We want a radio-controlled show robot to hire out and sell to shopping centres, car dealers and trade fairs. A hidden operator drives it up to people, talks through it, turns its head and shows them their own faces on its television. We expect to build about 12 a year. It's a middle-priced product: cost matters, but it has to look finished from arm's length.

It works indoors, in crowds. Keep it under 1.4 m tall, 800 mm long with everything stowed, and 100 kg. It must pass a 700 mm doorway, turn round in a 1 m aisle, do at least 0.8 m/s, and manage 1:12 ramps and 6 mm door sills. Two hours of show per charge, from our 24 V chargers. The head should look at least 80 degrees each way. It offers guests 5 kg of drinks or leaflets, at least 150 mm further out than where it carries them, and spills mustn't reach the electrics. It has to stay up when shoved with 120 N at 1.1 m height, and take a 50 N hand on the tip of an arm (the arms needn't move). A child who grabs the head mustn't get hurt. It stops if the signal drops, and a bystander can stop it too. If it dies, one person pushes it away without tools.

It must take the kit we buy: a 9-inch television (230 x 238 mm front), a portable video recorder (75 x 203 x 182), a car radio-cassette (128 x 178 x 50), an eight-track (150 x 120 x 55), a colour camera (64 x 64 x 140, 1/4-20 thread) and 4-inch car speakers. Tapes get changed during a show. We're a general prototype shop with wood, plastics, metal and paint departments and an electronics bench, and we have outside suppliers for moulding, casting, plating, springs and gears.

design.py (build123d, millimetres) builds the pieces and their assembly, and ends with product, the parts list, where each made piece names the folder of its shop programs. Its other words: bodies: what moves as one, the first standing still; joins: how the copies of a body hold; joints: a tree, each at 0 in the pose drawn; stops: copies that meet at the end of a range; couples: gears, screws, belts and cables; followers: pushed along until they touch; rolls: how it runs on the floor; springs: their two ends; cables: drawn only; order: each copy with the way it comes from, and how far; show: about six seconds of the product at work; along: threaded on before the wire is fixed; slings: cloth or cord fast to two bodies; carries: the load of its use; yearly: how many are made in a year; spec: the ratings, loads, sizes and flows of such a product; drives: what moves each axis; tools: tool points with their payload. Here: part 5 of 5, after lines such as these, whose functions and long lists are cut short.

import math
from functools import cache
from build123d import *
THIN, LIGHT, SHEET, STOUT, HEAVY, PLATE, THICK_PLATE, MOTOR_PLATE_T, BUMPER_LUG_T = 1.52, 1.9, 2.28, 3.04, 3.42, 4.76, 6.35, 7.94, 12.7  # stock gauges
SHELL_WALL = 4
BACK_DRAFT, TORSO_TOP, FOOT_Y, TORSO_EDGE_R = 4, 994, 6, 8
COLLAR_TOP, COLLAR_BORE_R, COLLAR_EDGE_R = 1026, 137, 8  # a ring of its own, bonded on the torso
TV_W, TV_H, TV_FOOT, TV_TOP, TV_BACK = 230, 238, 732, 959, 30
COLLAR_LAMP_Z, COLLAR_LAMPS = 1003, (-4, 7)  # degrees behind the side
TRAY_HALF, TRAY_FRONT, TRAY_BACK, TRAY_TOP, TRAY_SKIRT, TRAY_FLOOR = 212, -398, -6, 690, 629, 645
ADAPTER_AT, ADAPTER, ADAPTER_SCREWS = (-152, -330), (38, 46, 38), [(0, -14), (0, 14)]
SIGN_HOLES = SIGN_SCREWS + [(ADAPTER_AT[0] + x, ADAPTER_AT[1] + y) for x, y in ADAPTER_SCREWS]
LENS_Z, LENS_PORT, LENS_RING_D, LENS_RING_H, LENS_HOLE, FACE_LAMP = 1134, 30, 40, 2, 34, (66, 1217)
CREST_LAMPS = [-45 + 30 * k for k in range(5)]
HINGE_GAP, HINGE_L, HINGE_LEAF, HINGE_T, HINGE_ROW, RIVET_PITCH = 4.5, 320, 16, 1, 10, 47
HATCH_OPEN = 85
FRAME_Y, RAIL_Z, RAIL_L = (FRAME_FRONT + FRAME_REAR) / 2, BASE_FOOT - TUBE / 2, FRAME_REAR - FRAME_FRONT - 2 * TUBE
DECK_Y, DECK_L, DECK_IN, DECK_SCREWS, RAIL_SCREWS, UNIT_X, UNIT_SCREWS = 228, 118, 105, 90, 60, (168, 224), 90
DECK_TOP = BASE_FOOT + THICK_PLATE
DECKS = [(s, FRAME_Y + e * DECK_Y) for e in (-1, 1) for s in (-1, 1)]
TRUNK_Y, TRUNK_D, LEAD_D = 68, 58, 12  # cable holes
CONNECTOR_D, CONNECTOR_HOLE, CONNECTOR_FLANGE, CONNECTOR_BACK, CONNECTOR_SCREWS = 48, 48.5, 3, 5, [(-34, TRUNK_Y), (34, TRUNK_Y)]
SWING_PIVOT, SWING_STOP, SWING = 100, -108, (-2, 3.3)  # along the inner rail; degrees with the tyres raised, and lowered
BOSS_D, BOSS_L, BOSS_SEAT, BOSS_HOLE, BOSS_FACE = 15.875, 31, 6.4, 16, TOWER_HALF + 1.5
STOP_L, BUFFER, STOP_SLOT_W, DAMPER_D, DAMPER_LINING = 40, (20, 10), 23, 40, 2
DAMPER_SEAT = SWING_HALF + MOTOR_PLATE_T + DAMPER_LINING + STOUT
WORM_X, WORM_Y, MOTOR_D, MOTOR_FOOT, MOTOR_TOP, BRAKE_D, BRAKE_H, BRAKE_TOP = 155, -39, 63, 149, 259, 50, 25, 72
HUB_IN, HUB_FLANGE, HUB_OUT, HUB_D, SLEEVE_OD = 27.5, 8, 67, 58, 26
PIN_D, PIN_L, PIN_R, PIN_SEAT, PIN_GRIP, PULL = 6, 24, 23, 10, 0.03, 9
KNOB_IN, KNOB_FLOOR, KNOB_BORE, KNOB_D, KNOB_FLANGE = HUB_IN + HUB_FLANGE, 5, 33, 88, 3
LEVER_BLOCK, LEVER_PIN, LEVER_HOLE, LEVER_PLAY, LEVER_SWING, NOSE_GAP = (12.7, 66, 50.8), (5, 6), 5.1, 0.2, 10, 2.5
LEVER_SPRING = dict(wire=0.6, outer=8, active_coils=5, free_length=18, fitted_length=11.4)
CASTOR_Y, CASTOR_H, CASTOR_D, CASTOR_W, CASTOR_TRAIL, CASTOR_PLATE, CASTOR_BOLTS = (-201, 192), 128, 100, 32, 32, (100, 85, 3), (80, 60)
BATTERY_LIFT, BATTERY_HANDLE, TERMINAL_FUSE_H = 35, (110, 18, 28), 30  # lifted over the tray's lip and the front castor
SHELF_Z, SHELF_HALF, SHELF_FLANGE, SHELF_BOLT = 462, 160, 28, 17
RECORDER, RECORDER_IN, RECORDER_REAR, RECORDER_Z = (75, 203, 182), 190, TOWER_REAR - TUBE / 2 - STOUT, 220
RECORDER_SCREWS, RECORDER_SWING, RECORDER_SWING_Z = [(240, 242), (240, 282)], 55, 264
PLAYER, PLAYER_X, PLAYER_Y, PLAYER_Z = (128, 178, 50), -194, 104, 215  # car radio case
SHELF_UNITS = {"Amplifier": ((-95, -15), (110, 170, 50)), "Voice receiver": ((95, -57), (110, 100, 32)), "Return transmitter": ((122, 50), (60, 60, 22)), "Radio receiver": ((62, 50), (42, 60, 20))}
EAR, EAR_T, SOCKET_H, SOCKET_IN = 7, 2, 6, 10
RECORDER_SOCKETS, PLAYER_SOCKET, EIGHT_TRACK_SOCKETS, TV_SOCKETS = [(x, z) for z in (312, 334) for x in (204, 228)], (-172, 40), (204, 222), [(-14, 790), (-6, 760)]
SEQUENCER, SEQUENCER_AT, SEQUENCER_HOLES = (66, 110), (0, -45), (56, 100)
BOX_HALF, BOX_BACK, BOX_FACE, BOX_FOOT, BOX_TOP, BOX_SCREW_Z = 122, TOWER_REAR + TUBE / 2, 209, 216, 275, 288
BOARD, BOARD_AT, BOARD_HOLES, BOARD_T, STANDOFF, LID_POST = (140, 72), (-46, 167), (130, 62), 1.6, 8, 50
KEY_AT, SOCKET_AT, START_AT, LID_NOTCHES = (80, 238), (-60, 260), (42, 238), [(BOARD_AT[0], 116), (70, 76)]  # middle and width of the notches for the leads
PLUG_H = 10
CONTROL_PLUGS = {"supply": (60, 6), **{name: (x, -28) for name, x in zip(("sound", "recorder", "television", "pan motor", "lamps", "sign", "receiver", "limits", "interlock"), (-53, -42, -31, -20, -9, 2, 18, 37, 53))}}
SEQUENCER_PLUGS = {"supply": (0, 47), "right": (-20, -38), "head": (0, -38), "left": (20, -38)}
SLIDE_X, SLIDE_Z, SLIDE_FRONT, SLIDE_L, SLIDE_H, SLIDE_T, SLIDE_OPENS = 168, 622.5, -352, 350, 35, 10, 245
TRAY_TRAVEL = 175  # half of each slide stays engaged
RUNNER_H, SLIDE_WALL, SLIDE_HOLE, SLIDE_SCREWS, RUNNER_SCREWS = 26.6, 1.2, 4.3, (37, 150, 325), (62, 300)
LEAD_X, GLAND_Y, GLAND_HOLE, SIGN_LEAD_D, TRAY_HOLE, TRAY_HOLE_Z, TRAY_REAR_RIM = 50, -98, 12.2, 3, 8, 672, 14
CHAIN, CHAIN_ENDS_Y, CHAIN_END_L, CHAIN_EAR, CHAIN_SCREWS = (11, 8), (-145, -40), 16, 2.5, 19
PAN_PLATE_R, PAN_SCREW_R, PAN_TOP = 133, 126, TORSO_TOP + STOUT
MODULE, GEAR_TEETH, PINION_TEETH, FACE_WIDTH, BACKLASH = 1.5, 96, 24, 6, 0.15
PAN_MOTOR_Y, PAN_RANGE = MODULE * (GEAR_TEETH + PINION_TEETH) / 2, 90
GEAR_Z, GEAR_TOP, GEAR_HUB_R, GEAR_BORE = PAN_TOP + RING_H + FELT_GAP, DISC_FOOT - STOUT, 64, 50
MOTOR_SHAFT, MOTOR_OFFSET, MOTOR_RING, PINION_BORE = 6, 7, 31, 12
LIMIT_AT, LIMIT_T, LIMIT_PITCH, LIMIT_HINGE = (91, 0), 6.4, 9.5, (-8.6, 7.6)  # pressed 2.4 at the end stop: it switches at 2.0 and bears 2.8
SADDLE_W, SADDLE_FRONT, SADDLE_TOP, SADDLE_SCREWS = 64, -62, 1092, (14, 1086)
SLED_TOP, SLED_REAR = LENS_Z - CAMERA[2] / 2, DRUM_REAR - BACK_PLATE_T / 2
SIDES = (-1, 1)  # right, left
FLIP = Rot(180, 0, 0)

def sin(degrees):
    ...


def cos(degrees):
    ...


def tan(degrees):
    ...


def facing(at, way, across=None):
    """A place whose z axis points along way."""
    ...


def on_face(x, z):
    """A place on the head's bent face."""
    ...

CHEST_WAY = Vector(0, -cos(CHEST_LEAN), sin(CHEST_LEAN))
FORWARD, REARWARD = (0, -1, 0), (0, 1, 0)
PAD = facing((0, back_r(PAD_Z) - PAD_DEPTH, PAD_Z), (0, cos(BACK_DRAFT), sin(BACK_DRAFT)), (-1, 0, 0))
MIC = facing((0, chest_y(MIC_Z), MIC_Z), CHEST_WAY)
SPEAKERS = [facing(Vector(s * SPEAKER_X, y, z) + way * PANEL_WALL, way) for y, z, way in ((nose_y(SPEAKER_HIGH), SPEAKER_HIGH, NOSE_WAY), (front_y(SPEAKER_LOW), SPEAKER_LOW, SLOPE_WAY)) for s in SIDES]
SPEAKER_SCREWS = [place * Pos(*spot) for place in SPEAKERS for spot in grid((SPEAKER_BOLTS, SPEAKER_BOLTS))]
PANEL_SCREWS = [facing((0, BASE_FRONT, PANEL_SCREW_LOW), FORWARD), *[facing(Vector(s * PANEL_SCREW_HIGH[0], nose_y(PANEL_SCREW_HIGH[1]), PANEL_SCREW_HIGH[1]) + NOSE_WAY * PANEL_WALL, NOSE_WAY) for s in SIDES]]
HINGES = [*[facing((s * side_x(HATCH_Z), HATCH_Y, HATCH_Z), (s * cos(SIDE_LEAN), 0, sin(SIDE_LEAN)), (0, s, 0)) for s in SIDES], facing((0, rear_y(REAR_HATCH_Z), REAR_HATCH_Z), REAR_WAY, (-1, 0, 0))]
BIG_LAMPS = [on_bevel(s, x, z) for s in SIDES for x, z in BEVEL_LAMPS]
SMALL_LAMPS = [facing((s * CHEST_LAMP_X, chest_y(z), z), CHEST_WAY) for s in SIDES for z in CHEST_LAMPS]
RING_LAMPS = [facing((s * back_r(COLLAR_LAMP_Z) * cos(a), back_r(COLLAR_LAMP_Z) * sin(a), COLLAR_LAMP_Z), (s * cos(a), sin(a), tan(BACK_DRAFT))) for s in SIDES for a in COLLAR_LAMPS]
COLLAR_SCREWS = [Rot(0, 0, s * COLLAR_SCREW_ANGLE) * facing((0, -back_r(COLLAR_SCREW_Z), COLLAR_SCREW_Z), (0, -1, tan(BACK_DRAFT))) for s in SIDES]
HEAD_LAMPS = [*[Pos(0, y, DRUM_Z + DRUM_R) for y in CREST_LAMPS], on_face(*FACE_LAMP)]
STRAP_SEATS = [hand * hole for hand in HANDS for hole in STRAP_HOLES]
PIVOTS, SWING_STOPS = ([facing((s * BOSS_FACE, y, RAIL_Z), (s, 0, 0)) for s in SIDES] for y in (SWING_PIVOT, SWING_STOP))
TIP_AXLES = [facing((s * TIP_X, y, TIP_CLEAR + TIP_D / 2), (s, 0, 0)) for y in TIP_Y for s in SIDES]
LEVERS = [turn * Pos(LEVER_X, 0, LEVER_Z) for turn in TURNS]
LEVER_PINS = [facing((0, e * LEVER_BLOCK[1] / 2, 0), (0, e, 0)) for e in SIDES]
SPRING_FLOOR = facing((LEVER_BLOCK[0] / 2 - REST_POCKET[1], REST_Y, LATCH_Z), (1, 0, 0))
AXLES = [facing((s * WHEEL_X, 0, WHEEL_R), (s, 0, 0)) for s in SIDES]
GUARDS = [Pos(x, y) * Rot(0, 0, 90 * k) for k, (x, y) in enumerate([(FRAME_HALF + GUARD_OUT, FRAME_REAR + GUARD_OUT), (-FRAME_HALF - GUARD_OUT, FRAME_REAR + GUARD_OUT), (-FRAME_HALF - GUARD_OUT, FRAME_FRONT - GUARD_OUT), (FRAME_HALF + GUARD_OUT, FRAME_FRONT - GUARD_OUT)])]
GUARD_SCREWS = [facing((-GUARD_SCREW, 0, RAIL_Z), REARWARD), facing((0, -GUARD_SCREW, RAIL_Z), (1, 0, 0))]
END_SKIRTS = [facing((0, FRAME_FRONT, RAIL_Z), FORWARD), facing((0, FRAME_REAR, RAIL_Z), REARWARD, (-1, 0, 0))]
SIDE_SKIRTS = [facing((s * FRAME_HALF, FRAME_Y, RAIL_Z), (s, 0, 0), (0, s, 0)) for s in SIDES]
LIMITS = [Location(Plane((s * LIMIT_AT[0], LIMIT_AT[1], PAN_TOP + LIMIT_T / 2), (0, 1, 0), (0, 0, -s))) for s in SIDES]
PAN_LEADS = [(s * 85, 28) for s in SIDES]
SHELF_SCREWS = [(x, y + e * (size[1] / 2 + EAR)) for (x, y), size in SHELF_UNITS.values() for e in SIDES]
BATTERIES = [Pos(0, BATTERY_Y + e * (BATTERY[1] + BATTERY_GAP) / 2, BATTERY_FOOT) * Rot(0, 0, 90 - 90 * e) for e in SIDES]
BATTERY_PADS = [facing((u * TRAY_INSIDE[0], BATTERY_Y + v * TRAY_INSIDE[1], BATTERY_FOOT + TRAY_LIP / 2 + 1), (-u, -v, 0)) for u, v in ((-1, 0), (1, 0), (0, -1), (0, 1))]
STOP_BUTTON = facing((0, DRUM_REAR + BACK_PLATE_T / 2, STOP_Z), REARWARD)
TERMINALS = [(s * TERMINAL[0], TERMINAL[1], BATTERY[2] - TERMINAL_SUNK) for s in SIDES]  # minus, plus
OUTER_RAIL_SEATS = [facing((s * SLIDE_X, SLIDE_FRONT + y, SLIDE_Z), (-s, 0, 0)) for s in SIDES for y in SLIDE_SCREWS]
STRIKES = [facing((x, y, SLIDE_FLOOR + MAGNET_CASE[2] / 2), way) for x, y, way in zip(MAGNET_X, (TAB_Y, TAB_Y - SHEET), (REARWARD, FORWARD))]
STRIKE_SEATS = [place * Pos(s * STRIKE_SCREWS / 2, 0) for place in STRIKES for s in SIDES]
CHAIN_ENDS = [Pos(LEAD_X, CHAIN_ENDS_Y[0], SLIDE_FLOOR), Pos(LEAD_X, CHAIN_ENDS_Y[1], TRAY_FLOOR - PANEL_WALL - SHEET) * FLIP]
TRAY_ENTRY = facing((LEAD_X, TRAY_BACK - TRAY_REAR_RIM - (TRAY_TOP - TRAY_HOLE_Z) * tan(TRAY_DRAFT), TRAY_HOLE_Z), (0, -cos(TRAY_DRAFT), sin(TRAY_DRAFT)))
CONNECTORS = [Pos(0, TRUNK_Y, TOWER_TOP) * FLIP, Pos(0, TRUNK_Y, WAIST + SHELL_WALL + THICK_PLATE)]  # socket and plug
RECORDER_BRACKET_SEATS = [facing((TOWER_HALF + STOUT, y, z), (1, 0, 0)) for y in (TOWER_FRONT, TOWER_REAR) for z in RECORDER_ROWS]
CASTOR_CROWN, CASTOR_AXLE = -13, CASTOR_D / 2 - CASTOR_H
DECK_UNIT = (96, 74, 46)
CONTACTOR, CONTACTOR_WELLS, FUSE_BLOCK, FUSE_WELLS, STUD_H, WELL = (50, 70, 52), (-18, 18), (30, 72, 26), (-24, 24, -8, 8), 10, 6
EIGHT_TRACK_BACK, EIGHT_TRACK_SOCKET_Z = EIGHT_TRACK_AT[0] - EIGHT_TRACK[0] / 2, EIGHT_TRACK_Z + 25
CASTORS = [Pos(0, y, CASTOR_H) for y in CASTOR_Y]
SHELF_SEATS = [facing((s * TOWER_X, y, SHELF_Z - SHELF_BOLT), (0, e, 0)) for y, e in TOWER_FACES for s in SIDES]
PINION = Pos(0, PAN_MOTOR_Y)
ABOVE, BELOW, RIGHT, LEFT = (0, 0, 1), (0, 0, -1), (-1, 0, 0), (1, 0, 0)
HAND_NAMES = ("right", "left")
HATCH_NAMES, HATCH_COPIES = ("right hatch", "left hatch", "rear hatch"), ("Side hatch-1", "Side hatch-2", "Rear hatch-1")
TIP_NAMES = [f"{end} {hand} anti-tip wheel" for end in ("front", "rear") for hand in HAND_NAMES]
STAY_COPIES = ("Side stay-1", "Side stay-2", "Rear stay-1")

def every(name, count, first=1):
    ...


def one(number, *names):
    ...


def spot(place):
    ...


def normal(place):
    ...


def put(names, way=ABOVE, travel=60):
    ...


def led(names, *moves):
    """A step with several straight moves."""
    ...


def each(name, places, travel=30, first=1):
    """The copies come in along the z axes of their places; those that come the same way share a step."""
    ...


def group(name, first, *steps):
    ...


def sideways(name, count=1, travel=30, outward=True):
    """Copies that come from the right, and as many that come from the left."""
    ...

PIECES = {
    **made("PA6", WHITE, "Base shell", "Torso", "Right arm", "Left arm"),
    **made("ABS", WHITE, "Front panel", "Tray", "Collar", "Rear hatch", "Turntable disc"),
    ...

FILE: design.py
BODIES = {
    "base": ["End rail-1"],
    # with its knob drawn out, a wheel turns on its bush and the shaft stands still; they are listed as one body
    **{f"{hand} wheel": one(k, "Gearmotor shaft", "Shaft key", "Wheel bush", "Wheel centre", "Tyre", "Drive hub", "Release spring", "Hub retainer", "Hub screw") for k, hand in enumerate(HAND_NAMES, 1)},
    **{f"{hand} knob": [f"Release knob-{k}", *every("Drive pin", 2, 2 * k - 1)] for k, hand in enumerate(HAND_NAMES, 1)},
    **{f"{hand} lever": [f"Release handle-{k}", *every("Release cheek", 2, 2 * k - 1)] for k, hand in enumerate(HAND_NAMES, 1)},
    "swing arm": [*one(1, "Swing arm", "Right gearmotor", "Left gearmotor"), *every("Motor plate", 2), *every("Pivot bush", 2), *every("Gearmotor bolt", 8), "Castor plate-2", *every("Castor bolt", 4, 5), *every("Castor nut", 4, 5),
                  *[name for k in (1, 2) for name in one(k, "Wheel guard", "Lever block", "Lever magnet", "Lever spring", "Rest screw")], *every("Wheel guard bolt", 8), *every("Lever block screw", 4), *every("Lever screw", 4)],
    **{name: [f"Anti-tip wheel-{k}"] for k, name in enumerate(TIP_NAMES, 1)},
    **{f"{end} {part}": [f"Castor {piece}-{k}"] for k, end in enumerate(("front", "rear"), 1) for part, piece in (("fork", "fork"), ("castor", "wheel"))},
    **{f"{hand} hatch": [*one(k, "Side hatch", "Hinge hatch leaf", "Catch keeper", "Stay eye"), *every("Hatch nut", 7, 7 * k - 6), *every("Hatch screw", 7, 7 * k - 6)] for k, hand in enumerate(HAND_NAMES, 1)},
    "rear hatch": ["Rear hatch-1", *one(3, "Hinge hatch leaf", "Catch keeper", "Stay eye")],
    "tray": [*one(1, "Tray", "Tray carrier", "Tray grommet", "Sign", "Sign supply"), *every("Tray strike", 2), *every("Slide inner rail", 2), *every("Inner rail screw", 4), *every("Inner rail nut", 4),
             *every("Tray screw", 4), *every("Tray nut", 4), *every("Strike screw", 4), *every("Strike nut", 4), *every("Sign screw", len(SIGN_HOLES)), "Chain end-2", *every("Chain stud", 2), *every("Chain nut", 2)],
    "head": [*one(1, "Turntable inner ring", "Pan gear", "Turntable disc", "Striker", "Neck", "Head drum", "Head face", "Lens ring", "Head back", "Stop button", "Button nut", "Saddle", "Camera sled", "Camera", "Camera lens", "Tripod screw"),
             *every("Gear screw", 4), *every("Neck pillar", 2), *every("Pillar screw", 2), *every("Neck screw", 2), *every("Head screw", 2), *every("Head lamp", len(HEAD_LAMPS))],
    "pinion": one(1, "Pan motor shaft", "Clutch hub", "Clutch set screw", "Clutch lining", "Pinion", "Disc spring", "Clutch nut", "Clutch lock nut"),  # over 3 N m at the head the pinion slips on its hub; they are listed as one body
    **{f"{hand} limit lever": [f"Limit lever-{k}"] for k, hand in enumerate(HAND_NAMES, 1)},
}

PAIRS = [(a, b) for a in (1, 2) for b in (1, 2)]
JOINS = [
    # MIG fillet welds. A drive comes out with the shell on: off come that side's corner guards, rail, lever and swing stop, and the bolts of wheel guard and drive; it is drawn 15 outward and lowered.
    *[[f"{a}-{i}", f"{b}-{j}", "weld"] for a, b in (("End rail", "Inner rail"), ("Bearer", "Inner rail")) for i, j in PAIRS],
    *[[f"{a}-{k}", f"Inner rail-{k}", "weld"] for a in ("Front upright", "Rear upright") for k in (1, 2)],
    *[[f"{a}-{k}", name, "weld"] for a, b in (("End rail", "Rail sleeve"), ("End rail", "Anti-tip lug"), ("Inner rail", "Pivot boss"), ("Release handle", "Release cheek")) for k in (1, 2) for name in every(b, 2, 2 * k - 1)],
    *[[f"{a}-1", f"{b}-{k}", "weld"] for a, b in (("Top plate", "Front upright"), ("Top plate", "Rear upright"), ("Battery tray", "Bearer"), ("Castor bridge", "Inner rail"), ("Swing arm", "Motor plate"), ("End rail", "Bumper lug")) for k in (1, 2)],
    *[[*one(k, "Motor plate", "Pivot bush"), "press"] for k in (1, 2)],
    *[["Battery tray-1", name, "press"] for name in every("Battery nut", 2)],
    *[["Upper shelf-1", name, "press"] for name in every("Shelf nut", 4) + every("Shelf standoff", 4) + every("Unit nut", len(SHELF_SCREWS))],
    *[["Slide base-1", name, "press"] for name in every("Outer rail nut", len(OUTER_RAIL_SEATS)) + every("Outrigger stud", 4)],
    *[["Tray carrier-1", name, "press"] for name in every("Inner rail nut", 4) + every("Tray nut", 4) + every("Strike nut", 4) + every("Chain stud", 2)],
    *[["Television cradle-1", name, "press"] for name in every("Cradle nut", 4)],
    *[["Control box-1", name, "press"] for name in every("Box standoff", 4)],
    *[[f"Wheel centre-{k}", name, "press"] for k in (1, 2) for name in one(k, "Wheel bush", "Tyre")],
    *[[f"Release knob-{k}", name, "press"] for k in (1, 2) for name in every("Drive pin", 2, 2 * k - 1)],
    *[[*one(k, "Shoulder strap", "Strap nut"), "press"] for k in (1, 2)],
    *[[f"Hinge hatch leaf-{k}", name, "press"] for k in (1, 2) for name in every("Hatch nut", 7, 7 * k - 6)],
    # the knurled inserts are melted into the nylon with a hot iron
    *[["Base shell-1", name, "press"] for name in every("Panel insert", len(PANEL_SCREWS))],
    *[["Torso-1", name, "press"] for name in every("Pan plate insert", 4) + every("Data plate insert", 4) + every("Strap insert", 4)],
    *[["Pan plate-1", name, "snap"] for name in every("Pan plate grommet", 2)], ["Tray-1", "Tray grommet-1", "snap"],
    *[[f"{hand.title()} arm-1", name, "crimp"] for k, hand in enumerate(HAND_NAMES, 1) for name in one(k, "Arm nut", "Forearm nut")],
    *[["Torso-1", name, "crimp"] for name in every("Torso nut", 2)],
    *[[cord, name, "tie"] for k, cord in enumerate(STAY_COPIES, 1) for name in ("Base shell-1", f"Stay eye-{k}")],
    # nylon is flame-treated and bonded with methacrylate; the mounting blocks are bonded while they are bolted to the chassis
    ["Right arm-1", "Forearm insert-1", "glue"], ["Left arm-1", "Forearm insert-2", "glue"],
    *[["Base shell-1", name, "glue"] for name in every("Mounting block", 4) + every("Catch magnet", 3)],
    *[[*one(k, *pair), "glue"] for k in (1, 2) for pair in (("Lever block", "Lever magnet"), ("Damper disc", "Damper lining"))],
    *[[hatch, name, "glue"] for k, hatch in enumerate(HATCH_COPIES, 1) for name in one(k, "Catch keeper", "Stay eye")],
    ["Rear hatch-1", "Hinge hatch leaf-3", "glue"],
    ["Bumper-1", "Bumper sleeve-1", "glue"],
    *[["Battery tray-1", name, "glue"] for name in every("Battery pad", 4)],
    *[["Slide base-1", name, "glue"] for name in every("Slide spacer", 4)],
    *[["Torso-1", name, "glue"] for name in one(1, "Collar", "Microphone", "Waist plate") + every("Waist spacer", 4)],
    *[["Torso-1", name, "press"] for name in every("Large lamp", len(BIG_LAMPS)) + every("Chest lamp", len(SMALL_LAMPS))],
    *[["Collar-1", name, "glue"] for name in every("Collar lamp", len(RING_LAMPS))],
    ["Turntable outer ring-1", "Felt ring-1", "glue"],
    ["Head drum-1", "Head face-1", "glue"], ["Head drum-1", "Saddle-1", "glue"], ["Head face-1", "Lens ring-1", "glue"],  # the face is bonded with two-part acrylic cement, which fills 0.5
    *[["Head drum-1", name, "press"] for name in every("Head lamp", len(CREST_LAMPS))],  # two of them pull out, for a key to reach the neck screws
    ["Head face-1", f"Head lamp-{len(HEAD_LAMPS)}", "press"],
]


def hinge(name, on, moves, place, **more):
    return {"name": name, "type": "hinge", "on": on, "moves": moves, "at": spot(place), "axis": normal(place), **more}


JOINTS = [
    hinge("castor swing", "base", "swing arm", facing((0, SWING_PIVOT, RAIL_Z), LEFT), range=list(SWING), holds_by="load"),  # the floor sets it
    *[hinge(name, "base", name, axle) for name, axle in zip(TIP_NAMES, TIP_AXLES)],
    *[hinge(f"{hand} wheel", "swing arm", f"{hand} wheel", facing(spot(axle), LEFT)) for hand, axle in zip(HAND_NAMES, AXLES)],
    hinge("head pan", "base", "head", Pos(0, 0, PAN_TOP), range=[-PAN_RANGE, PAN_RANGE]),  # the switches end it; the stop screws stand at END_ANGLE
    hinge("pinion", "base", "pinion", PINION * Pos(0, 0, GEAR_Z)),
    {"name": "tray slide", "type": "slide", "on": "base", "moves": "tray", "at": [0, SLIDE_FRONT, SLIDE_Z], "axis": FORWARD, "range": [0, TRAY_TRAVEL], "holds_by": one(1, "Tray magnet", "Tray strike")},
    *[{"name": f"{hand} release", "type": "slide", "on": f"{hand} wheel", "moves": f"{hand} knob", "at": spot(axle), "axis": normal(axle), "range": [0, PULL]} for hand, axle in zip(HAND_NAMES, AXLES)],
    *[hinge(f"{hand} lever", "swing arm", f"{hand} lever", lever * facing((0, 0, 0), FORWARD), range=[0, LEVER_SWING], holds_by=one(k, "Lever magnet", "Release handle")) for k, (hand, lever) in enumerate(zip(HAND_NAMES, LEVERS), 1)],
    *[hinge(f"{end} swivel", on, f"{end} fork", place) for end, on, place in zip(("front", "rear"), ("base", "swing arm"), CASTORS)],
    *[hinge(f"{end} castor", f"{end} fork", f"{end} castor", place * facing((0, CASTOR_TRAIL, CASTOR_AXLE), LEFT)) for end, place in zip(("front", "rear"), CASTORS)],
    *[hinge(name, "base", name, place * facing((0, 0, HINGE_GAP / 2), LEFT), range=[0, HATCH_OPEN], holds_by=one(k, "Catch magnet", "Catch keeper")) for k, (name, place) in enumerate(zip(HATCH_NAMES, HINGES), 1)],
    *[hinge(f"{hand} limit", "base", f"{hand} limit lever", place * Pos(*LIMIT_HINGE) * FLIP, range=[0, 10.5]) for hand, place in zip(HAND_NAMES, LIMITS)],
]
STOPS = [
    *[{"joint": f"{hand} release", "at": at, "between": one(k, "Release knob", other)} for k, hand in enumerate(HAND_NAMES, 1) for at, other in ((0, "Drive hub"), (PULL, "Hub retainer"))],
    *[{"joint": f"{hand} lever", "at": at, "between": pair} for k, hand in enumerate(HAND_NAMES, 1) for at, pair in ((0, one(k, "Release handle", "Rest screw")), (LEVER_SWING, one(k, "Release handle", "Lever magnet")))],
    *[{"joint": "tray slide", "at": at, "between": pair} for at, pair in ((0, one(1, "Slide inner rail", "Slide outer rail")), (TRAY_TRAVEL, one(2, "Tray strike", "Tray magnet")))],
    *[{"joint": "castor swing", "at": at, "between": one(1, "Motor plate", "Swing buffer")} for at in SWING],
    *[{"joint": name, "at": 0, "between": one(k, "Catch keeper", "Catch magnet")} for k, name in enumerate(HATCH_NAMES, 1)],
]
SPRINGS = [
    *[{"copy": f"Release spring-{k}", "from": [f"{hand} knob", spot(axle * Pos(0, 0, KNOB_IN + KNOB_FLOOR))], "to": [f"{hand} wheel", spot(axle * Pos(0, 0, HUB_OUT))]} for k, (hand, axle) in enumerate(zip(HAND_NAMES, AXLES), 1)],
    *[{"copy": f"Damper spring-{k}", "from": ["base", spot(place * Pos(0, 0, DAMPER_SEAT - BOSS_FACE))], "to": ["base", spot(place * Pos(0, 0, STOP_L - BOSS_SEAT))]} for k, place in enumerate(SWING_STOPS, 1)],
    *[{"copy": f"Lever spring-{k}", "from": ["swing arm", spot(lever * SPRING_FLOOR)], "to": [f"{hand} lever", spot(lever * SPRING_FLOOR * Pos(0, 0, LEVER_SPRING["fitted_length"]))]} for k, (hand, lever) in enumerate(zip(HAND_NAMES, LEVERS), 1)],
]


def wheel_steps(k):
    out, axle = normal(AXLES[k - 1]), AXLES[k - 1]
    return [
        put([f"{HAND_NAMES[k - 1].title()} gearmotor-1", f"Gearmotor shaft-{k}"], out, 150), put(every("Gearmotor bolt", 4, 4 * k - 3), out, 70),
        group(f"wheel {k}", f"Wheel centre-{k}", put(f"Wheel bush-{k}", -Vector(out), 50), put(f"Tyre-{k}", -Vector(out), 60)), put(f"@wheel {k}", out, 90),
        put(f"Shaft key-{k}", Plane(axle).x_dir, 20), put(f"Drive hub-{k}", out),
        group(f"knob {k}", f"Release knob-{k}", put(every("Drive pin", 2, 2 * k - 1), -Vector(out), 20)),
        group(f"lever {k}", f"Release handle-{k}", put(every("Release cheek", 2, 2 * k - 1), -Vector(out), 40)),
        group(f"guard {k}", f"Wheel guard-{k}", put(f"Lever block-{k}", out, 20), put(every("Lever block screw", 2, 2 * k - 1), -Vector(out), 20), put(one(k, "Lever magnet", "Lever spring"), out, 20),
              put(f"@lever {k}", out), *each("Lever screw", [LEVERS[k - 1] * seat for seat in LEVER_PINS], 20, 2 * k - 1), put(f"Rest screw-{k}", out, 40)),
        put([f"@guard {k}", f"@knob {k}"], out, 140),  # the knob lies between the lever's cheeks
        put(every("Wheel guard bolt", 4, 4 * k - 3), out, 30), *[put(name, out, 40) for name in one(k, "Release spring", "Hub retainer", "Hub screw")], put(f"Side rail-{k}", BELOW, 40),
    ]


def castor_steps(k):
    return [put(one(k, "Castor plate", "Castor fork", "Castor wheel"), BELOW, 140), put(every("Castor bolt", 4, 4 * k - 3), ABOVE, 30), put(every("Castor nut", 4, 4 * k - 3), BELOW, 140)]


def pivot_steps(k):
    out = normal(PIVOTS[k - 1])
    return [group(f"damper {k}", f"Damper disc-{k}", put(f"Damper lining-{k}", -Vector(out), 10)),
            *[put(name, out, 60) for name in (*one(k, "Pivot shim", "Pivot screw", "Swing buffer"), f"@damper {k}", *one(k, "Damper spring", "Swing stop"))]]


def hinge_steps(k):
    """The hinge is riveted while it stands open."""
    out, up = Vector(normal(HINGES[k - 1])), Plane(HINGES[k - 1]).y_dir
    nuts = [led(every("Hatch nut", 7, 7 * k - 6), -0.95 * out, 20 * up)] if k < 3 else []
    return [put(one(k, "Hinge wall leaf", "Hinge hatch leaf"), out, 30), put(every("Wall rivet", 4, 4 * k - 3), -out, 20), *nuts, put(f"Catch magnet-{k}", out, 20)]

def hatch_steps(k):
    """The rear hatch is bonded to its leaf."""
    out = Vector(normal(HINGES[k - 1]))
    screws = [put(every("Hatch screw", 7, 7 * k - 6), out, 20)] if k < 3 else []
    return [put(f"Catch keeper-{k}", out, 20), group(f"hatch {k}", HATCH_COPIES[k - 1], put(f"Stay eye-{k}", -out, 20)), put(f"@hatch {k}", out, 40), *screws, {"put": [STAY_COPIES[k - 1]], "in_place": "tied"}]


def strap_steps(k):
    slope = normal(STRAP_SEATS[2 * k - 1])
    return [put(every("Strap insert", 2, 2 * k - 1), slope, 20), group(f"strap {k}", f"Shoulder strap-{k}", put(f"Strap nut-{k}", BELOW, 10)), put(f"@strap {k}", slope, 40), put(every("Strap screw", 2, 2 * k - 1), slope, 20)]


def arm_steps(k):
    out, inward = (SIDES[k - 1], 0, 0), (-SIDES[k - 1], 0, 0)
    return [group(f"arm {k}", f"{HAND_NAMES[k - 1].title()} arm-1", *[put(name, inward, 30) for name in one(k, "Arm nut", "Arm link", "Link screw")], put(f"Forearm nut-{k}", BELOW, 20), put(f"Forearm insert-{k}", ABOVE, 40)),
            put(f"@arm {k}", out, 90), put(f"Shoulder bolt-{k}", ABOVE, 30), put(f"Arm screw-{k}", out, 90),
            put(f"Forearm shim-{k}", out, 70), put(f"Forearm washer-{k}", BELOW, 20), put(f"Forearm screw-{k}", BELOW, 30)]


ORDER = [
    group("chassis", "End rail-1", put(every("Inner rail", 2)), put("End rail-2", REARWARD), put(every("Bearer", 2)), *sideways("Pivot boss", 2, 40), *[put([f"Rail sleeve-{k}", f"Rail sleeve-{k + 2}"], (s, 0, 0), 40) for k, s in enumerate(SIDES, 1)], put(every("Bumper lug", 2)), put(every("Anti-tip lug", 4), BELOW), put("Castor bridge-1"),
          put(every("Front upright", 2) + every("Rear upright", 2), ABOVE, 100), group("battery tray", "Battery tray-1", put(every("Battery nut", 2), BELOW, 10)), put("@battery tray", ABOVE, 520), put("Top plate-1")),
    {"put": ["@chassis"]}, *each("Anti-tip wheel", TIP_AXLES, 40), *each("Anti-tip axle", TIP_AXLES, 40), put("Waist socket-1", BELOW, 30), put(every("Connector screw", 2), BELOW, 20),
    *each("Battery pad", BATTERY_PADS, 10), *castor_steps(1), put(every("Deck", 4), ABOVE, 100), put(every("Deck screw", 8)),
    group("rocker", "Swing arm-1", *sideways("Motor plate"), *sideways("Pivot bush", 1, 15), *castor_steps(2)), put("@rocker", ABOVE, 620), *pivot_steps(1), *pivot_steps(2),
    *wheel_steps(1), *wheel_steps(2), put(every("Rail screw", 8), BELOW),
    put([*every("Motor controller", 2), *one(1, "Converter", "Contactor", "Main fuse")], ABOVE, 100), put(every("Unit screw", 16)),
    *each("End skirt", END_SKIRTS), *each("Side skirt", SIDE_SKIRTS), *each("Skirt screw", END_SKIRTS + SIDE_SKIRTS), *each("Corner guard", [place * facing((0, 0, 0), (1, 1, 0)) for place in GUARDS]),
    *each("Guard screw", [place * seat for place in GUARDS for seat in GUARD_SCREWS]),
    group("upper shelf", "Upper shelf-1", *each("Shelf nut", [seat * FLIP for seat in SHELF_SEATS], 10), put(every("Shelf standoff", 4) + every("Unit nut", len(SHELF_SCREWS)), BELOW, 15),
          put("Sequencer board-1"), put(every("Board screw", 4)), put(one(1, *SHELF_UNITS)), put(every("Shelf screw", 8))),
    put("@upper shelf", LEFT, 450), put(every("Shelf shim", 2), BELOW, 30), *each("Shelf bolt", SHELF_SEATS, 45),
    put("Recorder bracket-1", LEFT, 200), *each("Recorder bracket screw", RECORDER_BRACKET_SEATS),
    put("Player bracket-1", REARWARD, 200), put(every("Bracket screw", 2), RIGHT, 30), put("Radio cassette-1", ABOVE, 60), put(every("Player screw", 2), BELOW, 15),
    group("eight-track", "Player shelf-1", put("Eight-track player-1"), put(every("Eight-track screw", 4), BELOW, 15)), put("@eight-track", REARWARD, 200), put(every("Player shelf screw", 4), REARWARD, 140),
    group("control box", "Control box-1", put(every("Box standoff", 4), BELOW, 15), put("Control board-1", ABOVE, 90), put(every("Lid post", 4), ABOVE, 80), put(one(1, "Key switch", "Charging socket", "Start button"), REARWARD),
          led("Switch nut-1", (0, -50, 0), (0, 0, 70)), led(every("Socket nut", 2), (0, -30, 0), (0, 0, 70)), put("Control box lid-1"), put(every("Lid screw", 4))),
    put("@control box", REARWARD, 200), put(every("Box screw", 2), REARWARD),
    group("base shell", "Base shell-1", put(every("Mounting block", 4), BELOW, 40), put("Cable gland-1", BELOW, 20), put("Gland nut-1", ABOVE, 20), *each("Panel insert", PANEL_SCREWS),
          *hinge_steps(1), *hinge_steps(2), *hinge_steps(3), *hatch_steps(1), *hatch_steps(3)),
    put("@base shell", ABOVE, 560), put(every("Shell washer", 4), BELOW), put(every("Shell bolt", 4), BELOW, 80),
    group("slides", "Slide base-1", put(every("Slide spacer", 4), BELOW, 10), *sideways("Outer rail nut", len(SLIDE_SCREWS), 10), *sideways("Outrigger stud", 2, 20, False), *sideways("Outrigger"), *sideways("Outrigger nut", 2),
          put(one(1, "Slide outer rail", "Slide inner rail")), put(one(2, "Slide outer rail", "Slide inner rail")), *sideways("Outer rail screw", len(SLIDE_SCREWS), 30, False),
          put([*every("Tray magnet", 2), "Chain end-1"]), put(every("Magnet screw", 4) + every("Chain screw", 2))),
    put("@slides"), put(every("Slide bolt", 4)),
    group("carrier", "Tray carrier-1", *sideways("Inner rail nut", 2, 10, False), put(every("Tray nut", 4), BELOW, 10), *each("Strike nut", [seat * FLIP for seat in STRIKE_SEATS], 10), *each("Tray strike", STRIKES, 10), *each("Strike screw", STRIKE_SEATS, 15),
          put(every("Chain stud", 2), ABOVE, 15), put("Chain end-2", BELOW, 15), put(every("Chain nut", 2), BELOW, 15)),
    put("@carrier"), *sideways("Inner rail screw", 2),
    # the screws in the tray's floor are bedded in silicone
    group("tray", "Tray-1", put("Tray grommet-1", normal(TRAY_ENTRY), 20), put(one(1, "Sign", "Sign supply")), put(every("Sign screw", len(SIGN_HOLES)), BELOW)), put("@tray", ABOVE, 80), put(every("Tray screw", 4)),
    group("torso", "Torso-1", led("Waist plate-1", (0, 0, 15), (0, -10, 0), (0, 0, 120), (0, -450, 0)), put(every("Waist spacer", 4), BELOW, 20), put("Waist plug-1", ABOVE, 420), put(every("Connector screw", 2, 3), ABOVE, 420), *sideways("Torso nut"),
          *each("Large lamp", BIG_LAMPS), *each("Chest lamp", SMALL_LAMPS), put("Microphone-1", CHEST_WAY, 20), put(every("Pan plate insert", 4)),
          put(every("Data plate insert", 4), normal(PAD)), put("Data plate-1", normal(PAD)), put(every("Data plate screw", 4), normal(PAD)),
          *strap_steps(1), *strap_steps(2), group("cradle", "Television cradle-1", put(every("Cradle nut", 4), ABOVE, 10)), led("@cradle", (0, 0, 60), (0, -330, 0)), put(every("Cradle screw", 4), BELOW, 110),
          led(one(1, "Television", "Television screen", "Television front"), (0, -30, 0), (0, -300, 8)), put(every("Television screw", 2), BELOW, 150)),
    put("@torso", ABOVE, 160), put(every("Waist bolt", 4), ABOVE, 420), *arm_steps(1), *arm_steps(2),
    group("head drive", "Pan plate-1", put(every("Pan plate grommet", 2)), put(one(1, "Turntable outer ring", "Turntable inner ring")), put(every("Ring screw", 4), BELOW), put("Felt ring-1"), put(one(1, "Pan motor", "Pan motor shaft"), BELOW), put(every("Pan motor screw", 4)),
          *[put(one(k, "Limit switch", "Limit lever")) for k in (1, 2)], put(every("Switch plate", 2), BELOW), put(every("Limit screw", 4)), put(every("Stop screw", 2)), put(every("Stop nut", 2), BELOW),
          put("Clutch hub-1"), put("Clutch set screw-1", REARWARD, 20),
          *[put(name) for name in one(1, "Clutch lining", "Pinion", "Disc spring", "Clutch nut", "Clutch lock nut", "Pan gear")],
          group("striker", "Striker-1", put(every("Neck pillar", 2)), put(every("Pillar screw", 2), BELOW, 20)), put("@striker"), put(every("Gear screw", 4))),
    put("@head drive", ABOVE, 100), put(every("Pan plate screw", 4)),
    group("collar", "Collar-1", *each("Collar lamp", RING_LAMPS), *each("Collar screw", COLLAR_SCREWS)), put("@collar", ABOVE, 100),
    put("Turntable disc-1", ABOVE, 70), put("Neck-1"),
    group("drum", "Head drum-1", put("Head face-1", FORWARD), put("Lens ring-1", normal(on_face(0, LENS_Z)), 20), put("Saddle-1", REARWARD, 180)), put("@drum"),
    led(every("Neck screw", 2), (0, 0, 25), (0, 180, 0)), *each("Head lamp", HEAD_LAMPS),
    group("camera", "Camera sled-1", put(one(1, "Camera", "Camera lens")), put("Tripod screw-1", BELOW, 20)), led("@camera", (0, 6, 0), (0, 0, 8), (0, 240, 0)),
    group("head back", "Head back-1", put("Stop button-1", REARWARD), put("Button nut-1", FORWARD)), put("@head back", REARWARD), put(every("Head screw", 2), REARWARD),
    # recorder, batteries, front panel and bumper go in last, and so come out first
    {**put("Video recorder-1", (sin(RECORDER_SWING), 0, -cos(RECORDER_SWING)), 260), "turn": {"at": [RECORDER_IN, 0, RECORDER_SWING_Z], "axis": FORWARD, "angle": RECORDER_SWING}},
    led(every("Recorder screw", 2), (0, 14, 0), (70, 0, 0)), *hatch_steps(2),
    *[group(f"battery {k}", f"Battery-{k}", put(f"Terminal fuse-{k}", ABOVE, 20)) for k in (1, 2)],
    led("@battery 2", (0, 0, BATTERY_LIFT), (0, -520, 0)), led(every("Battery rod", 2), (0, 0, 14), (0, -126, 0), (0, 0, 35), (0, -260, 0)),
    led("@battery 1", (0, 0, BATTERY_LIFT), (0, -380, 0)), led("Battery clamp-1", (0, 0, 40), (0, -380, 0)), led(every("Battery clamp nut", 2), (0, 0, 40), (0, -380, 0)),
    group("front panel", "Front panel-1", *[put(one(k, "Speaker", "Speaker cone"), normal(place), 50) for k, place in enumerate(SPEAKERS, 1)], *each("Speaker screw", SPEAKER_SCREWS),
          *each("Speaker nut", [place * FLIP for place in SPEAKER_SCREWS], 15)),
    put("@front panel", FORWARD, 260), *each("Panel screw", PANEL_SCREWS),
    group("bumper", "Bumper-1", {"put": ["Bumper sleeve-1"], "along": "Bumper-1"}, put(every("Bumper foot", 2), REARWARD, 20), put(every("Bumper screw", 2), REARWARD, 20)),
    put("@bumper", FORWARD), put(every("Bumper bolt", 2), FORWARD),
]

# ---------------------------------------------------------------- cables
# 24 V, a 60 A fuse on each plus terminal, then 50 A: two 12 V 33 Ah batteries in series -> contactor -> two 25 A speed controllers (6 mm2) -> the wheel motors (2 x 2.5 mm2) and their brakes (2 x 0.5 mm2).
#     The controllers take servo pulses from the radio receiver, start only from neutral, and slow down on a ramp; at a standstill, without signal and without power the brakes close.
# 24 V, 10 A fuse: key switch -> converter; key switch -> the receiver's fail-safe relay (the operator's stop) -> stop button -> start button, with the contactor's holding contact across it -> contactor coil.
#     The main contact cuts both wheel motors, and the second auxiliary contact the pan motor. After any stop they stay off until the start button is pressed.
# 24 V, 5 A fuse: charging socket. The charger's plug joins the third pole to minus, and so inhibits both controllers.
# 12 V, 15 A: converter -> control board, with a fuse and a lamp for each branch:
#     5 A television, recorder and camera; 7.5 A amplifier (speakers, players, voice receiver, return transmitter, microphone);
#     2 A auxiliary contact -> two reversing relays -> pan motor; each limit switch (common and NC tags) breaks the coil of the relay that drives toward it, and the other relay drives back;
#     1 A radio receiver, which also switches those coils, the recorder's remote socket and the eight-track's track; 1 A sequencer board and lamps; 1 A sign, through its 5 V supply.
# A lead that is drawn once holds all its cores, and a pair between two lamps stands for the five channels and their common
# Plugs, ring terminals and their boots, aerial wires, cable ties, and the spare length by which panel, box and television are drawn out are left off
def cable(d, colour, *route, radius=None):
    """Straight runs between corners, with bends of 3.3 diameters; a word in the route names the body that carries the corners after it."""
    body, corners = "base", []
    for item in route:
        if isinstance(item, str):
            body = item
        else:
            corners.append((body, Vector(item)))
    ways = [(b[1] - a[1]).normalized() for a, b in zip(corners, corners[1:])]
    points = [(*corners[0], ways[0])]
    for (body, corner), before, after in zip(corners[1:], ways, ways[1:]):
        back = (radius or 3.3 * d) * tan(before.get_angle(after) / 2)
        points += [(body, corner - before * back, before), (body, corner + after * back, after)]
    points.append((*corners[-1], ways[-1]))
    return {"d": d, "finish": f"{colour} plastic", "through": [[body, spot(at), spot(way)] for body, at, way in points]}


def rise(at, z):
    """From a socket straight up to a height."""
    return [at, (*at[:2], z)]


def drop(at, z):
    return rise(at, z)[::-1]


def on_battery(k, plus):
    """A minus terminal, or the top of the fuse on a plus terminal."""
    return tuple((BATTERIES[k] * Pos(*TERMINALS[plus]) * Pos(0, 0, TERMINAL_FUSE_H * plus)).position)


def on_deck(x, front=True):
    return x, DECKS[0 if front else 2][1] + (1 if front else -1) * (DECK_UNIT[1] / 2 - SOCKET_IN), DECK_TOP + DECK_UNIT[2] + SOCKET_H


def on_unit(name, offset, row=0):
    (x, y), size = SHELF_UNITS[name]
    return x + offset, y + size[1] / 2 - SOCKET_IN + row, SHELF_Z + size[2] + SOCKET_H


def on_board(name, offset=0, above=0):
    return BOARD_AT[0] + CONTROL_PLUGS[name][0] + offset, BOARD_AT[1] + CONTROL_PLUGS[name][1], BOX_FOOT + STANDOFF + BOARD_T + above


def on_sequencer(name):
    return SEQUENCER_AT[0] + SEQUENCER_PLUGS[name][0], SEQUENCER_AT[1] + SEQUENCER_PLUGS[name][1], SHELF_Z - SHEET + STANDOFF + BOARD_T


def on_recorder(k, y, x, top):
    """From a socket rearward to y, inward to x and up: all of it behind the room in which the recorder swings out."""
    socket_x, z = RECORDER_SOCKETS[k]
    return [(socket_x, RECORDER_REAR - SOCKET_H, z), (socket_x, y, z), *rise((x, y, z), top)]


def on_key(x, z, y, top):
    """From a tag of the key switch forward to y, and up through the lid's notch."""
    return [(KEY_AT[0] + x, KEY_BACK, KEY_AT[1] + z), *rise((KEY_AT[0] + x, y, KEY_AT[1] + z), top)]


def on_start(x, z, lane, top):
    """From a tag of the start button forward, and up a lane in the lid's notch."""
    tag = Vector(START_AT[0] + x, START_BACK, START_AT[1] + z)
    return [tag, tag - (0, 10, 0), *rise((*lane, tag.Z), top)]


def on_charger(x, z, y):
    """From a pole of the charging socket forward to y."""
    return [(SOCKET_AT[0] + x, along, SOCKET_AT[1] + z) for along in (SOCKET_BACK, y)]


def on_contactor(tag, lane, top):
    """From a tag on its front, forward to a lane and up."""
    x, z = CONTACTOR_TAGS[tag]
    return [(x, COIL_Y, z), (x, COIL_Y - 22, z), *rise((lane, 137, z), top)]


def on_eight_track(k, x):
    """From a socket out to x, and up beside the control box."""
    y = EIGHT_TRACK_SOCKETS[k]
    return [(EIGHT_TRACK_BACK + SOCKET_H, y, EIGHT_TRACK_SOCKET_Z), *rise((x, y, EIGHT_TRACK_SOCKET_Z), 272)]


def trunk(x, y, low, high):
    """Up into a pole of the waist socket, and on from the same pole of the plug."""
    socket, plug = ((x, TRUNK_Y + y, (place * Pos(0, 0, CONNECTOR_BACK)).position.Z) for place in CONNECTORS)
    return [*drop(socket, low), None, *rise(plug, high)]


def parted(d, colour, *route):
    """The two halves of a lead that passes the waist connector."""
    k = route.index(None)
    return [cable(d, colour, *half) for half in (route[:k], route[k + 1:])]


def behind(place, depth, x=0, y=0):
    return (place * Pos(x, y, -depth)).position


def twin(apart, body, *route):
    """A feed and its return, side by side."""
    return [cable(1, colour, body, *[Vector(at) + Vector(apart).normalized() * 0.8 * s for at in route]) for s, colour in zip(SIDES, ("black", "red"))]


def tail(lamp_place, other, depth=9):
    """Behind a lamp, on the side toward another place."""
    toward = Plane(lamp_place).to_local_coords(Vector(other))
    return behind(lamp_place, depth, *tuple(Vector(toward.X, toward.Y).normalized() * 1.7)[:2])


def chain(lamps, body="base"):
    """Jumpers from each lamp's tail to the next."""
    return [wire for a, b in zip(lamps, lamps[1:]) for wire in twin(Plane(a).z_dir.cross(b.position - a.position), body, *[tail(a, b.position, depth) for depth in (9, 24)], *[tail(b, a.position, depth) for depth in (31, 9)])]


def lamp_feeds(k):
    """The lamps of one side: up the chest, down the bevel, and on to the collar."""
    s, lamps = SIDES[k], SMALL_LAMPS[4 * k:4 * k + 4][::-1] + BIG_LAMPS[5 * k:5 * k + 5]
    hole, (front, rear) = s * (COLLAR_BORE_R + 11), RING_LAMPS[2 * k:2 * k + 2]
    return [
        *parted(3, "black", *rise(on_sequencer(HAND_NAMES[k]), 574), *trunk(s * 17, -8, 574, 715), (s * 135, 60, 715), (s * 135, -60, 722), behind(lamps[0], 34, 0, -1.4), behind(lamps[0], 9, 0, -1.4)),
        *chain(lamps),
        *twin(LEFT, "base", behind(lamps[-1], 9, 0, -2 * s), behind(lamps[-1], 40, 0, -2 * s), (hole, -1, 900), (hole, -1, COLLAR_LAMP_Z), behind(front, 7, 2.95)),
        *twin(LEFT, "base", behind(front, 7, 0, s * 2.95), behind(front, 7, 0, s * 11), behind(rear, 7, 0, s * 11), behind(rear, 7, 0, s * 2.95)),
    ]


def speaker_lead(k):
    s, place = SIDES[k % 2], SPEAKERS[k]
    tag, high = (place * Pos(-s * 28, 0, -29)).position, 532 + 5 * k
    x, y = (s * 58, tag.Y) if k < 2 else (s * 45, -165)
    return cable(3, "black", tag, (x, tag.Y, tag.Z), *([(x, y, 300)] if k > 1 else []), (x, y, high), *drop(on_unit("Amplifier", (22, 38, 30, 46)[k]), high))


def limit_lead(s, e):
    """From the control board to a limit switch: e = -1 is its common tag, e = 1 its NC tag."""
    tag, hole = (s * (LIMIT_AT[0] - 7 - 1.2 * e), LIMIT_AT[1] + 8 * e, PAN_TOP + LIMIT_T / 2 + 1.6), PAN_LEADS[0][1]
    lane, over = 4 * s + 2 * e, PAN_TOP + 12
    return parted(1.6, "orange", *rise(on_board("limits", lane, PLUG_H), 496), *trunk(6 + lane + s, -17, 496, 815 - 8 * s * e), *rise((tag[0], hole, 950 - 8 * e), over), *drop(tag, over))


FUSE_STUDS = [(UNIT_X[1], DECKS[3][1] + y, DECK_TOP + FUSE_BLOCK[2] + STUD_H) for y in FUSE_WELLS]
CONTACTOR_STUDS = [(UNIT_X[0], DECKS[3][1] + y, DECK_TOP + CONTACTOR[2] + STUD_H) for y in CONTACTOR_WELLS]
CONTACTOR_TAGS = {"coil in": (162, 100), "coil out": (182, 100), "hold in": (149, 116), "hold out": (158, 116), "pan": (147, 90)}  # (x, z)
COIL_Y, KEY_BACK, SOCKET_BACK, START_BACK = DECKS[3][1] - CONTACTOR[1] / 2, BOX_FACE - 45, BOX_FACE - 18, BOX_FACE - 27
CHAIN_LOW, CHAIN_HIGH = ((place * Pos(0, 0, CHAIN[1] / 2)).position.Z for place in CHAIN_ENDS)
CHAIN_LOOP = [(LEAD_X, CHAIN_ENDS_Y[0] - 27, z) for z in (CHAIN_LOW, CHAIN_HIGH)]
CHAIN_MOUTHS = [(LEAD_X, y - CHAIN_END_L / 2, z) for y, z in zip(CHAIN_ENDS_Y, (CHAIN_LOW, CHAIN_HIGH))]
MOTOR_TAGS = [(s * 11, PAN_MOTOR_Y + MOTOR_OFFSET, TORSO_TOP - 63.3) for s in SIDES]
STOP_TAGS = [behind(STOP_BUTTON, 47, 5 * s) for s in SIDES]
CABLES = [
    # 24 V
    cable(6, "red", *rise(on_battery(0, 1), 326), *drop(on_battery(1, 0), 326)),
    cable(6, "red", *rise(on_battery(1, 1), 340), (114, 55, 306), (114, 55, 171), (156, 55, 171), (156, FUSE_STUDS[0][1] - 12, 171), *drop(FUSE_STUDS[0], 171)),
    cable(6, "red", *rise(FUSE_STUDS[1], 166), *drop(CONTACTOR_STUDS[1], 166)),
    cable(6, "red", *rise(CONTACTOR_STUDS[0], 163), (172, 25, 163), (110, 25, 163), (110, -108, 163), (172, -108, 163), *drop(on_deck(172), 163)),
    cable(6, "black", *rise(on_battery(0, 0), 298), (112, -100, 298), (112, -100, 205), (160, -130, 185), *drop(on_deck(160), 185)),
    *[cable(6, colour, *rise(on_deck(x), z), (122, y, z), (122, y, 118), (-122, y, 118), (-122, y, z), *drop(on_deck(-x), z)) for colour, x, y, z in (("black", 184, -262, 164), ("red", 196, -274, 172))],  # under the batteries' way out
    *[cable(7, "black", "swing arm", (s * WORM_X, WORM_Y - MOTOR_D / 2 - 2, MOTOR_TOP - 15), (s * WORM_X, -86, MOTOR_TOP - 15), "base", (s * WORM_X, -124, 208), *drop(on_deck(s * 208), 208)) for s in SIDES],
    cable(3, "red", *rise(FUSE_STUDS[2], 150), *rise((182, 134, 150), 304), *on_key(6, -4, 134, 304)[::-1]),
    cable(3, "red", *on_key(-6, -4, 134, 300), (75, 158, 301), (-160, 158, 301), *drop(on_deck(-160, False), 270)),
    cable(4, "black", *rise(on_deck(-203, False), 162), (-166, 150, 162), (-166, 25, 163), (-110, 25, 163), (-110, -108, 163), (-160, -108, 163), *drop(on_deck(-160), 163)),
    # charging, and the inhibit
    cable(2.5, "red", *on_charger(3, 2, 180), *rise((50, 144, 262), 329), *drop((196, 137, 139), 329), (206, FUSE_STUDS[3][1], 139), *drop(FUSE_STUDS[3], 139)),
    cable(2.5, "black", *on_charger(0, -3, 172), (-20, 156, 270), *rise((38, 142, 270), 292), (24, 178, 292), (-120, 178, 292), (-150, 206, 280), (-194, 206, 280), *drop(on_deck(-194, False), 250)),
    cable(2.5, "yellow", *on_charger(-3, 2, 168), *rise((-60, 145, 262), 420), (-60, 110, 420), *drop((-184, -134, 300), 420), *drop(on_deck(-236), 250)),
    cable(2.5, "yellow", *rise(on_deck(-230), 142), *drop((-122, -286, 118), 142), *rise((122, -286, 118), 142), *drop(on_deck(230), 142)),
    # the stop loop
    cable(2.5, "red", *on_key(-2, 5, 138, 500), *drop(on_unit("Radio receiver", 7, 3.5), 510)),
    *parted(2.5, "red", *rise(on_unit("Radio receiver", 0, 3.5), 530), *trunk(13, 14, 530, 890), (3, 7, 935), "head", (3, 7, SADDLE_TOP + 7), (48, 12, SADDLE_TOP + 7), (48, 20, 1180), STOP_TAGS[1] + (0, -24, 0), STOP_TAGS[1]),
    *parted(2.5, "red", "head", STOP_TAGS[0], STOP_TAGS[0] + (0, -24, 0), (-48, 20, 1180), (-48, 12, SADDLE_TOP + 7), (-3, 7, SADDLE_TOP + 7), "base", (-3, 7, 935), *trunk(-2, 12, 524, 890)[::-1],
            (0, 124, 524), (60, 126, 500), *on_start(-2, 4, (68, 138), 440)[::-1]),
    cable(2.5, "red", *on_start(2, 4, (71, 144), 319), *on_contactor("hold in", 149, 319)[::-1]),
    cable(2.5, "blue", *on_start(0, -4, (60, 144), 324), *on_contactor("coil in", 164, 324)[::-1]),
    cable(2.5, "blue", *[(x - shift, COIL_Y - out, z) for (x, z), shift, out in ((CONTACTOR_TAGS["hold out"], 0, 0), (CONTACTOR_TAGS["hold out"], 0, 14), (CONTACTOR_TAGS["coil in"], 4, 14), (CONTACTOR_TAGS["coil in"], 4, 0))], radius=7.5),
    cable(2.5, "black", *on_contactor("coil out", 186, 132), (176, 143, 147), (-212, 143, 147), *drop(on_deck(-212, False), 147)),
    # 12 V
    cable(3.5, "red", *rise(on_deck(-176, False), 288), (-176, 166, 305), (36, 166, 305), *drop((62, 135, 250), 305), *drop(on_board("supply", 2), 250)),
    cable(3.5, "black", *rise(on_deck(-185, False), 282), (-185, 172, 297), (30, 172, 297), *drop((51, 135, 256), 297), *drop(on_board("supply", -2), 256)),
    cable(3, "black", *rise(on_board("interlock"), 314), (34, 152, 314), (120, 152, 314), *on_contactor("pan", 144, 314)[::-1]),
    cable(5, "black", *rise(on_board("sound"), 490), (-93, 130, 545), *drop(on_unit("Amplifier", 3), 545)),
    cable(4, "black", *on_recorder(3, 131, on_board("recorder", -2.2)[0], 310), *drop(on_board("recorder", -2.2), 290)),
    *parted(4, "black", *rise(on_board("recorder", 2.2), 566), *trunk(-6, 5, 566, 870), (-4.8, 0, 915), "head", (-4.8, 0, SLED_TOP + 6)),
    *parted(5, "black", *rise(on_board("television"), 556), *trunk(TV_SOCKETS[0][0], 4, 556, TV_SOCKETS[0][1]), (TV_SOCKETS[0][0], TV_BACK - SOCKET_H, TV_SOCKETS[0][1])),
    *[half for s, colour, tag in zip(SIDES, ("black", "red"), MOTOR_TAGS) for half in parted(2.5, colour, *rise(on_board("pan motor", 2.5 * s), 550), *trunk(2 * s - 9, 16, 550, 820), *drop(tag, 880))],
    *[half for s in SIDES for e in SIDES for half in limit_lead(s, e)],
    cable(3, "black", *rise(on_board("lamps"), 505), *drop(on_sequencer("supply"), 505)),
    cable(4, "black", *rise(on_board("receiver"), 515), *drop(on_unit("Radio receiver", -11), 515)),
    cable(SIGN_LEAD_D, "black", *rise(on_board("sign"), 524), *rise((LEAD_X, GLAND_Y, 524), 626), (LEAD_X, GLAND_Y - 26, CHAIN_LOW), *CHAIN_LOOP, "tray", (LEAD_X, -3, CHAIN_HIGH), behind(TRAY_ENTRY, 18), behind(TRAY_ENTRY, -16),
          (-182, -34, TRAY_FLOOR + 7), (-182, -280, TRAY_FLOOR + 7), (ADAPTER_AT[0], -280, TRAY_FLOOR + 10), (ADAPTER_AT[0], ADAPTER_AT[1] + ADAPTER[1] / 2, TRAY_FLOOR + 10)),
    cable(CHAIN[1], "black", CHAIN_MOUTHS[0], *CHAIN_LOOP, "tray", CHAIN_MOUTHS[1], radius=13),  # the links of the energy chain, drawn as a round sleeve
    cable(3, "black", "tray", (ADAPTER_AT[0] + 10, ADAPTER_AT[1] + ADAPTER[1] / 2, TRAY_FLOOR + 22), (ADAPTER_AT[0] + 10, -285, TRAY_FLOOR + 22), (-110, -285, TRAY_FLOOR + 20), (-110, -304, TRAY_FLOOR + 20)),
    # signals
    *[cable(3, "orange", *rise(on_unit("Radio receiver", 3.5 + 3.5 * s, -3.5), 563), (s * 176, -140, 563), (s * 176, -140, 300), *drop(on_deck(s * 222), 250)) for s in SIDES],
    *parted(4, "yellow", *on_recorder(1, 116, 131, 540), (131, 90, 540), *trunk(TV_SOCKETS[1][0], -8, 540, TV_SOCKETS[1][1]), (TV_SOCKETS[1][0], TV_BACK - SOCKET_H, TV_SOCKETS[1][1])),
    *parted(5, "black", *on_recorder(2, 116, 139, 548), (139, 82, 548), *trunk(2, 4, 548, 900), (0, 0, 950), "head", (0, 0, SLED_TOP + 6)),
    cable(3, "orange", *on_recorder(0, 108, 131, 508), (131, 88, 508), *drop(on_unit("Radio receiver", 14, -3.5), 508)),  # play, record and pause
    cable(4, "grey", *rise((*PLAYER_SOCKET, PLAYER_Z + PLAYER[2] + SOCKET_H), 542), *drop(on_unit("Amplifier", -38), 542)),
    cable(4, "grey", *on_eight_track(0, -136), (-136, 200, 325), *rise((-136, 110, 350), 548), *drop(on_unit("Amplifier", -24), 548)),
    cable(2.5, "orange", *on_eight_track(1, -144), (-144, 134, 345), (-134, 134, 410), (-104, 148, 424), (20, 150, 430), *rise((76, 112, 440), 500), *drop(on_unit("Radio receiver", 14, 3.5), 500)),  # changes the track
    cable(4, "grey", *rise(on_unit("Voice receiver", -35), 556), *drop(on_unit("Amplifier", 13), 556)),
    cable(4, "black", *rise(on_unit("Voice receiver", 35), 520), *drop(on_unit("Return transmitter", 10), 520)),
    *parted(3, "black", *rise(on_unit("Return transmitter", -10), 574), *trunk(16, 6, 574, 920), (30, -60, 971), behind(MIC, 20), behind(MIC, SHELL_WALL)),
    *[speaker_lead(k) for k in range(4)],
    # lamps
    *lamp_feeds(0), *lamp_feeds(1),
    *parted(3, "black", *rise(on_sequencer("head"), 574), *trunk(6, -8, 574, 890), (7, 0, 935), "head", (7, 0, SADDLE_TOP + 3), (41, 0, SADDLE_TOP + 3), (41, 40, 1225), behind(HEAD_LAMPS[4], 34, 0, 1.4), behind(HEAD_LAMPS[4], 9, 0, 1.4)),
    *chain([*HEAD_LAMPS[4::-1], HEAD_LAMPS[5]], "head"),
]

product = {
    "name": "Show robot",
    "yearly": 12,
    "pieces": PIECES,
    "bodies": BODIES,
    "joins": JOINS,
    "joints": JOINTS,
    "stops": STOPS,
    "springs": SPRINGS,
    "couples": [{"follows": "pinion", "drive": "head pan", "ratio": -GEAR_TEETH / PINION_TEETH, "between": ["Pinion-1", "Pan gear-1"]}],
    "followers": [
        *[{"joint": f"{hand} limit", "between": [f"Limit lever-{k}", "Striker-1"], "toward": -1} for k, hand in enumerate(HAND_NAMES, 1)],
        *[{"joint": f"{hand} release", "between": [f"Release knob-{k}", f"Release cheek-{2 * k}"], "toward": -1} for k, hand in enumerate(HAND_NAMES, 1)],
    ],
    "slings": [[cord, "base", hatch] for cord, hatch in zip(STAY_COPIES, HATCH_NAMES)],
    "drives": [
        *[{"joint": f"{hand} wheel", "by": [f"{hand.title()} gearmotor-1", f"Gearmotor shaft-{k}"], "rated": 6, "peak": 15, "speed": 570, "brake": True} for k, hand in enumerate(HAND_NAMES, 1)],
        {"joint": "head pan", "by": ["Pan motor-1", "Pan motor shaft-1"], "rated": 2, "peak": 2.5, "speed": 52},
    ],
    "rolls": {"along": FORWARD, "wheels": [["right wheel", "Tyre-1"], ["left wheel", "Tyre-2"], ["front castor", "Castor wheel-1"], ["rear castor", "Castor wheel-2"]]},
    "tools": [{"on": "Tray-1", "at": [0, -200, TRAY_FLOOR], "payload_kg": 5}],
    "carries": [{"on": ["Tray-1"], "newtons": 50}],
    "cables": CABLES,
    "order": ORDER,
    "show": [
        {"move": {"roll": 400}, "seconds": 1.5},
        {"light": True, "seconds": 0.3},
        {"move": {"head pan": 60}, "seconds": 1.2},
        {"move": {"head pan": -60}, "seconds": 2.3},
        {"move": {"head pan": 0, "tray slide": TRAY_TRAVEL}, "seconds": 1.2},
    ],
    "spec": {"grams": 88000, "size": [None, None, 1270], "volts": 24},
}
